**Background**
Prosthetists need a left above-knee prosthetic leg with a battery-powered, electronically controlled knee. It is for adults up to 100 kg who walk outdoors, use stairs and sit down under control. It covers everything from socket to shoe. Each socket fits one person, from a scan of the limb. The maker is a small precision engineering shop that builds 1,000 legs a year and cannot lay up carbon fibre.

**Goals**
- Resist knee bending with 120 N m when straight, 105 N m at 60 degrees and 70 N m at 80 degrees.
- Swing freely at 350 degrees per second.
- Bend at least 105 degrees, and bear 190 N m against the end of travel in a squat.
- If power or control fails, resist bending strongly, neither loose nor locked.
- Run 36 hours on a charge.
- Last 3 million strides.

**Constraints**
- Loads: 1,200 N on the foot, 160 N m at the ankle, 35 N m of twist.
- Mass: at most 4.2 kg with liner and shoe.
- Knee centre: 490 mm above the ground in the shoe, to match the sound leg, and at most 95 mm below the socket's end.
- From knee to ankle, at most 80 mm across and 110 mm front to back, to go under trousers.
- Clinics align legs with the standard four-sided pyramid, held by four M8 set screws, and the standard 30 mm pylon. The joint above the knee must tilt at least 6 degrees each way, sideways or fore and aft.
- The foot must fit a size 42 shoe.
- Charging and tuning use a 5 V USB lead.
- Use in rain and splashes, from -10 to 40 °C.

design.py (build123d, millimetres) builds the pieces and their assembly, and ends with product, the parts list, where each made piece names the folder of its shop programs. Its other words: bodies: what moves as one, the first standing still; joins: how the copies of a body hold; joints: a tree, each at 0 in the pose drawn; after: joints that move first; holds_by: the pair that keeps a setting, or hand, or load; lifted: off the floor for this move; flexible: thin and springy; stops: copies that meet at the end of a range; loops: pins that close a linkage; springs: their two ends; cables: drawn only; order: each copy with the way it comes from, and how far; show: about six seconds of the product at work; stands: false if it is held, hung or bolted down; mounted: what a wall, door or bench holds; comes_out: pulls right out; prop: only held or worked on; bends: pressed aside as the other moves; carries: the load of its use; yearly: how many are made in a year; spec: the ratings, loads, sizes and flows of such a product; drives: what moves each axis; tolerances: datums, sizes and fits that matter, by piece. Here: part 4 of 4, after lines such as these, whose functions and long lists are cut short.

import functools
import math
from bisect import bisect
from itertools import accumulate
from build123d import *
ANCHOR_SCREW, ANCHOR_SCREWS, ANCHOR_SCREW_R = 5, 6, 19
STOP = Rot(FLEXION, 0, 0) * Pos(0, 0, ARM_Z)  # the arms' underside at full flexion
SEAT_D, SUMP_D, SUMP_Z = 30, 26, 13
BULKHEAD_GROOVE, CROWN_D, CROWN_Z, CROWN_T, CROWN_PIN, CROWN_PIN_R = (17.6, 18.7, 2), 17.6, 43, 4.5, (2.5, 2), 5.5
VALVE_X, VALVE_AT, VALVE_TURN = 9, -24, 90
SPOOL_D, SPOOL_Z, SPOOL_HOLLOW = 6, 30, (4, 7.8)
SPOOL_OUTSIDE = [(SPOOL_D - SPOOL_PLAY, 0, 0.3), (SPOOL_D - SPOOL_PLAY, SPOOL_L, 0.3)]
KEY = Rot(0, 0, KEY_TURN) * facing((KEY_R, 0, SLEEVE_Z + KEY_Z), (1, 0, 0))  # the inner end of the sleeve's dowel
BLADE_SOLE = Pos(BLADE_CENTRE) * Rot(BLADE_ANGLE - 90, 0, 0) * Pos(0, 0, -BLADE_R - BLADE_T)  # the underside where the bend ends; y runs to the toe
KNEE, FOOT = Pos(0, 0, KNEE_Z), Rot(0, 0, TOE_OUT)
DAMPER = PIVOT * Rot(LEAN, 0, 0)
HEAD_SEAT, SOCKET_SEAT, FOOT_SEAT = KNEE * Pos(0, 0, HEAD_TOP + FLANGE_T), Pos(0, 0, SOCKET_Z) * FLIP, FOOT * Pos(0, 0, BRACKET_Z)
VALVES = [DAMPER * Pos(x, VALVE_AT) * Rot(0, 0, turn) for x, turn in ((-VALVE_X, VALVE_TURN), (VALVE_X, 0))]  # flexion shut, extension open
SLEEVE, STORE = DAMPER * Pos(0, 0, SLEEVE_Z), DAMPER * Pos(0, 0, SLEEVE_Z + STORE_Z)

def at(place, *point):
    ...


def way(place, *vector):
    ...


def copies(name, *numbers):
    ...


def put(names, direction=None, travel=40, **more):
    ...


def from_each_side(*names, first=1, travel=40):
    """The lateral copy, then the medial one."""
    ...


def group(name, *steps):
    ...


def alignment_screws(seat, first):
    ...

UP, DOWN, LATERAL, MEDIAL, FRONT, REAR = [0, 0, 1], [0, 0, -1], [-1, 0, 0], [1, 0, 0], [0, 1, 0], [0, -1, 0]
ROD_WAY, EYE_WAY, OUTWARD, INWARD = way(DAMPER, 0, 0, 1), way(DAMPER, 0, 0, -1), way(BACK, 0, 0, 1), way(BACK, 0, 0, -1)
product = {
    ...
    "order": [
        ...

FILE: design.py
        group("eye", put("Rod eye-1"), put("Eye bush-3", LATERAL)),
        *(group(f"spool {k}", put(f"Valve spool-{k}"), put(f"Spool O-ring-{k}", ROD_WAY, 15)) for k in (1, 2)),
        group("motors", put("Motor plate-1"), *(put([f"Valve motor-{k}", f"Valve motor shaft-{k}"], ROD_WAY) for k in (1, 2)), put(copies("Motor screw", 1, 2, 3, 4), EYE_WAY),
              put(copies("Spool thrust washer", 1, 2), EYE_WAY), *(step for k, valve in enumerate(VALVES, 1) for step in (put(f"@spool {k}", EYE_WAY), put(f"Spool screw-{k}", way(valve, 0, 1, 0), 8)))),
        group("motor cover", put("Motor cover-1"), put("Reserve capacitor-1", INWARD), put("Neck tape-1", OUTWARD)),
        group("housing", put("Module housing-1"), put("Cover insert-1", OUTWARD), put("Mode button-1", INWARD), put("Vent membrane-1", INWARD), put("Charging socket-1", OUTWARD),
              put("Charging flap-1", OUTWARD), put("Ribbed cover-1", OUTWARD), put("Cover screw-1", OUTWARD)),
        group("board", put("Control board-1"), put("Cell pad-2", INWARD)),
        # The damper is filled under vacuum by the fill valve, and bled at the gland; 0.8 ml more is then pumped in, which sets the accumulator at 2 bar.
        group("damper", put("Cylinder body-1"), put("Dowel-1", way(DAMPER * KEY, 0, 0, 1)), put("Cylinder sleeve-1", ROD_WAY, 140), *from_each_side("Eye bush"), put(copies("Check valve", 1, 2), OUTWARD),
              put(copies("Valve bush", 1, 2), ROD_WAY, 120), put(copies("Port plug", 1, 2, 3, 4), OUTWARD), put("Port plug-5", EYE_WAY),
              put("@accumulator", ROD_WAY, 140), put("Accumulator spring-1", ROD_WAY, 130), put("@bulkhead", ROD_WAY, 120), put("Extension spring-1", ROD_WAY, 110), put("@piston", ROD_WAY, 60),
              put("@gland", ROD_WAY, 70), put("@motors", ROD_WAY, 120), put("Plate screw-1", EYE_WAY, 50),
              put("Bonded seal-1", EYE_WAY), put("Fill valve-1", EYE_WAY), put("Bleed ball-1", ROD_WAY), put("Bleed screw-1", ROD_WAY), put("@eye", ROD_WAY),
              put(copies("Sensor socket", 1, 2), INWARD), put("Thermistor-1", OUTWARD), put("Module gasket-1", OUTWARD), put("Sealing tape-1", OUTWARD), put(copies("Standoff", 1, 2, 3, 4), OUTWARD),
              put("@motor cover", OUTWARD), put(copies("Housing screw", 5, 6), OUTWARD), put("Cell pad-1", OUTWARD), *from_each_side("Eye thrust washer"),
              put(copies("Sensor plug", 1, 2), INWARD)),  # the frame's leads are plugged in as the damper is lowered
        group("head", put("Knee head-1"), put("Pyramid-1", UP), put(copies("Pyramid screw", 1, 2, 3, 4), UP), *from_each_side("Knee bearing cup", "Knee bearing needles"), put("Ring magnet-1", LATERAL)),
        group("socket", put("Socket-1"), put("Socket anchor-1", DOWN), put("Anchor plate-1", UP, 280), put(copies("Anchor screw", *range(1, ANCHOR_SCREWS + 1)), UP, 280), put("Suction valve-1", FRONT), put("Liner-1", UP, 280)),
        group("ankle", put("Foot receiver-1"), put("Collar sleeve-1", in_place="opened"), put("Tube clamp-1", UP)),
        group("foot", put("Foot blade-1"), put("Heel spring-1", way(FOOT * BLADE_SOLE, 0, 0, -1)), put(copies("Heel bolt", 1, 2), way(FOOT * BLADE_SOLE, 0, 0, -1)),
              put(copies("Heel washer", 1, 2), way(FOOT * BLADE_SOLE, 0, 0, 1)), put(copies("Heel nut", 1, 2), way(FOOT * BLADE_SOLE, 0, 0, 1)), put("Foot bracket-1", FRONT), put(copies("Foot washer", 1, 2), way(FOOT, *REAR)),
              put(copies("Foot bolt", 1, 2), way(FOOT, *REAR)), put("Heel cushion-1", DOWN), put("Foot shell-1", in_place="opened")),  # the soft shell is stretched over the springs
        put("Shin frame-1"), put(copies("Strain gauge", 1, 2), path=[[0, -8, 0], [0, 0, 230]]), put("Hall sensor-1", REAR, 70), put("Bumper-1", UP), put("Bumper-2", way(STOP, 0, 0, 1), 70),
        put(copies("Cable clip", 1, 2), path=[[15, 0, 0], [0, 0, 150]]), put("Calf panel-1", REAR),
        put("@damper", ROD_WAY, 230), *from_each_side("Pivot insert"), put("Damper shaft-1", MEDIAL, 60), *from_each_side("Axle washer", first=3), *from_each_side("Axle screw", first=3),
        put("@head", UP, 50), *from_each_side("Knee thrust washer"), *from_each_side("Knee insert"), put("Knee axle-1", MEDIAL, 70), *from_each_side("Axle washer"), *from_each_side("Axle screw"),
        put(copies("Eye thrust washer", 3, 4), REAR), put("Damper shaft-2", MEDIAL, 60), put(copies("Shaft washer", 1, 2), REAR), *from_each_side("Shaft screw"),
        put("Cell-1", OUTWARD), put("@board", OUTWARD), put("@housing", OUTWARD), put(copies("Housing screw", 1, 2, 3, 4), OUTWARD),  # on the built knee, as in service
        put("Pylon-1", DOWN), put(copies("Pinch washer", 1, 2), LATERAL), put(copies("Frame pinch bolt", 1, 2), LATERAL), put("@ankle", DOWN), put("Clamp pinch bolt-1", way(FOOT, *MEDIAL)), put("@foot", DOWN), *alignment_screws(FOOT_SEAT, 9),
        put("Double adapter-1", UP), *alignment_screws(HEAD_SEAT, 1), put("@socket", UP), *alignment_screws(SOCKET_SEAT, 5),
        put("Shoe sole-1", DOWN), put("Shoe upper-1", in_place="tied"),  # the shoe is one bought piece, pulled on and laced
    ],
    "show": [{"move": {**move, "alignment.tilt": 0, "alignment.lean": 0, "alignment.turn": 0}, "seconds": seconds} for move, seconds in (
        ({"flexion valve": VALVE_TURN}, 0.4), ({"knee": 62, "accumulator": 4.1}, 1), ({"knee": 15, "accumulator": 1, "flexion valve": 0}, 0.7), ({"knee": 0, "accumulator": 0, "extension valve": 50}, 0.5),
        ({"flexion valve": 30, "extension valve": 0}, 0.3), ({"knee": 110, "accumulator": 5.7}, 1.8), ({"knee": 0, "accumulator": 0, "flexion valve": 0}, 1.3))],
    "carries": [{"on": ["Foot blade-1"], "newtons": 1200, "way": UP}],  # a 100 kg wearer, walking
    "tolerances": {"Valve bush": {"features": [{"at": [0, 0, 1], "d": SPOOL_D, "size": "H5", "ra": 0.2}]},
                   "Valve spool": {"features": [{"at": [0, SPOOL_OUTSIDE[0][0] / 2, 1], "size": "h5", "ra": 0.2}]}},
    "stands": False,
    "mounted": ["Socket-1"],  # on the wearer's thigh
    "spec": {"grams": 3600, "volts": 3.7, "run_hours": 36, "loads": [{"in": "Cylinder sleeve-1", "bar": 95}],
             "flows": [{"of": "oil", "bar": 95, "in": at(SLEEVE, 0, 0, CROWN_Z + 10), "out": at(DAMPER, 0, 8, SUMP_Z + 1.5), "open": {"flexion valve": VALVE_TURN}, "shut": {"flexion valve": 0}, "bore": 1}]},
}
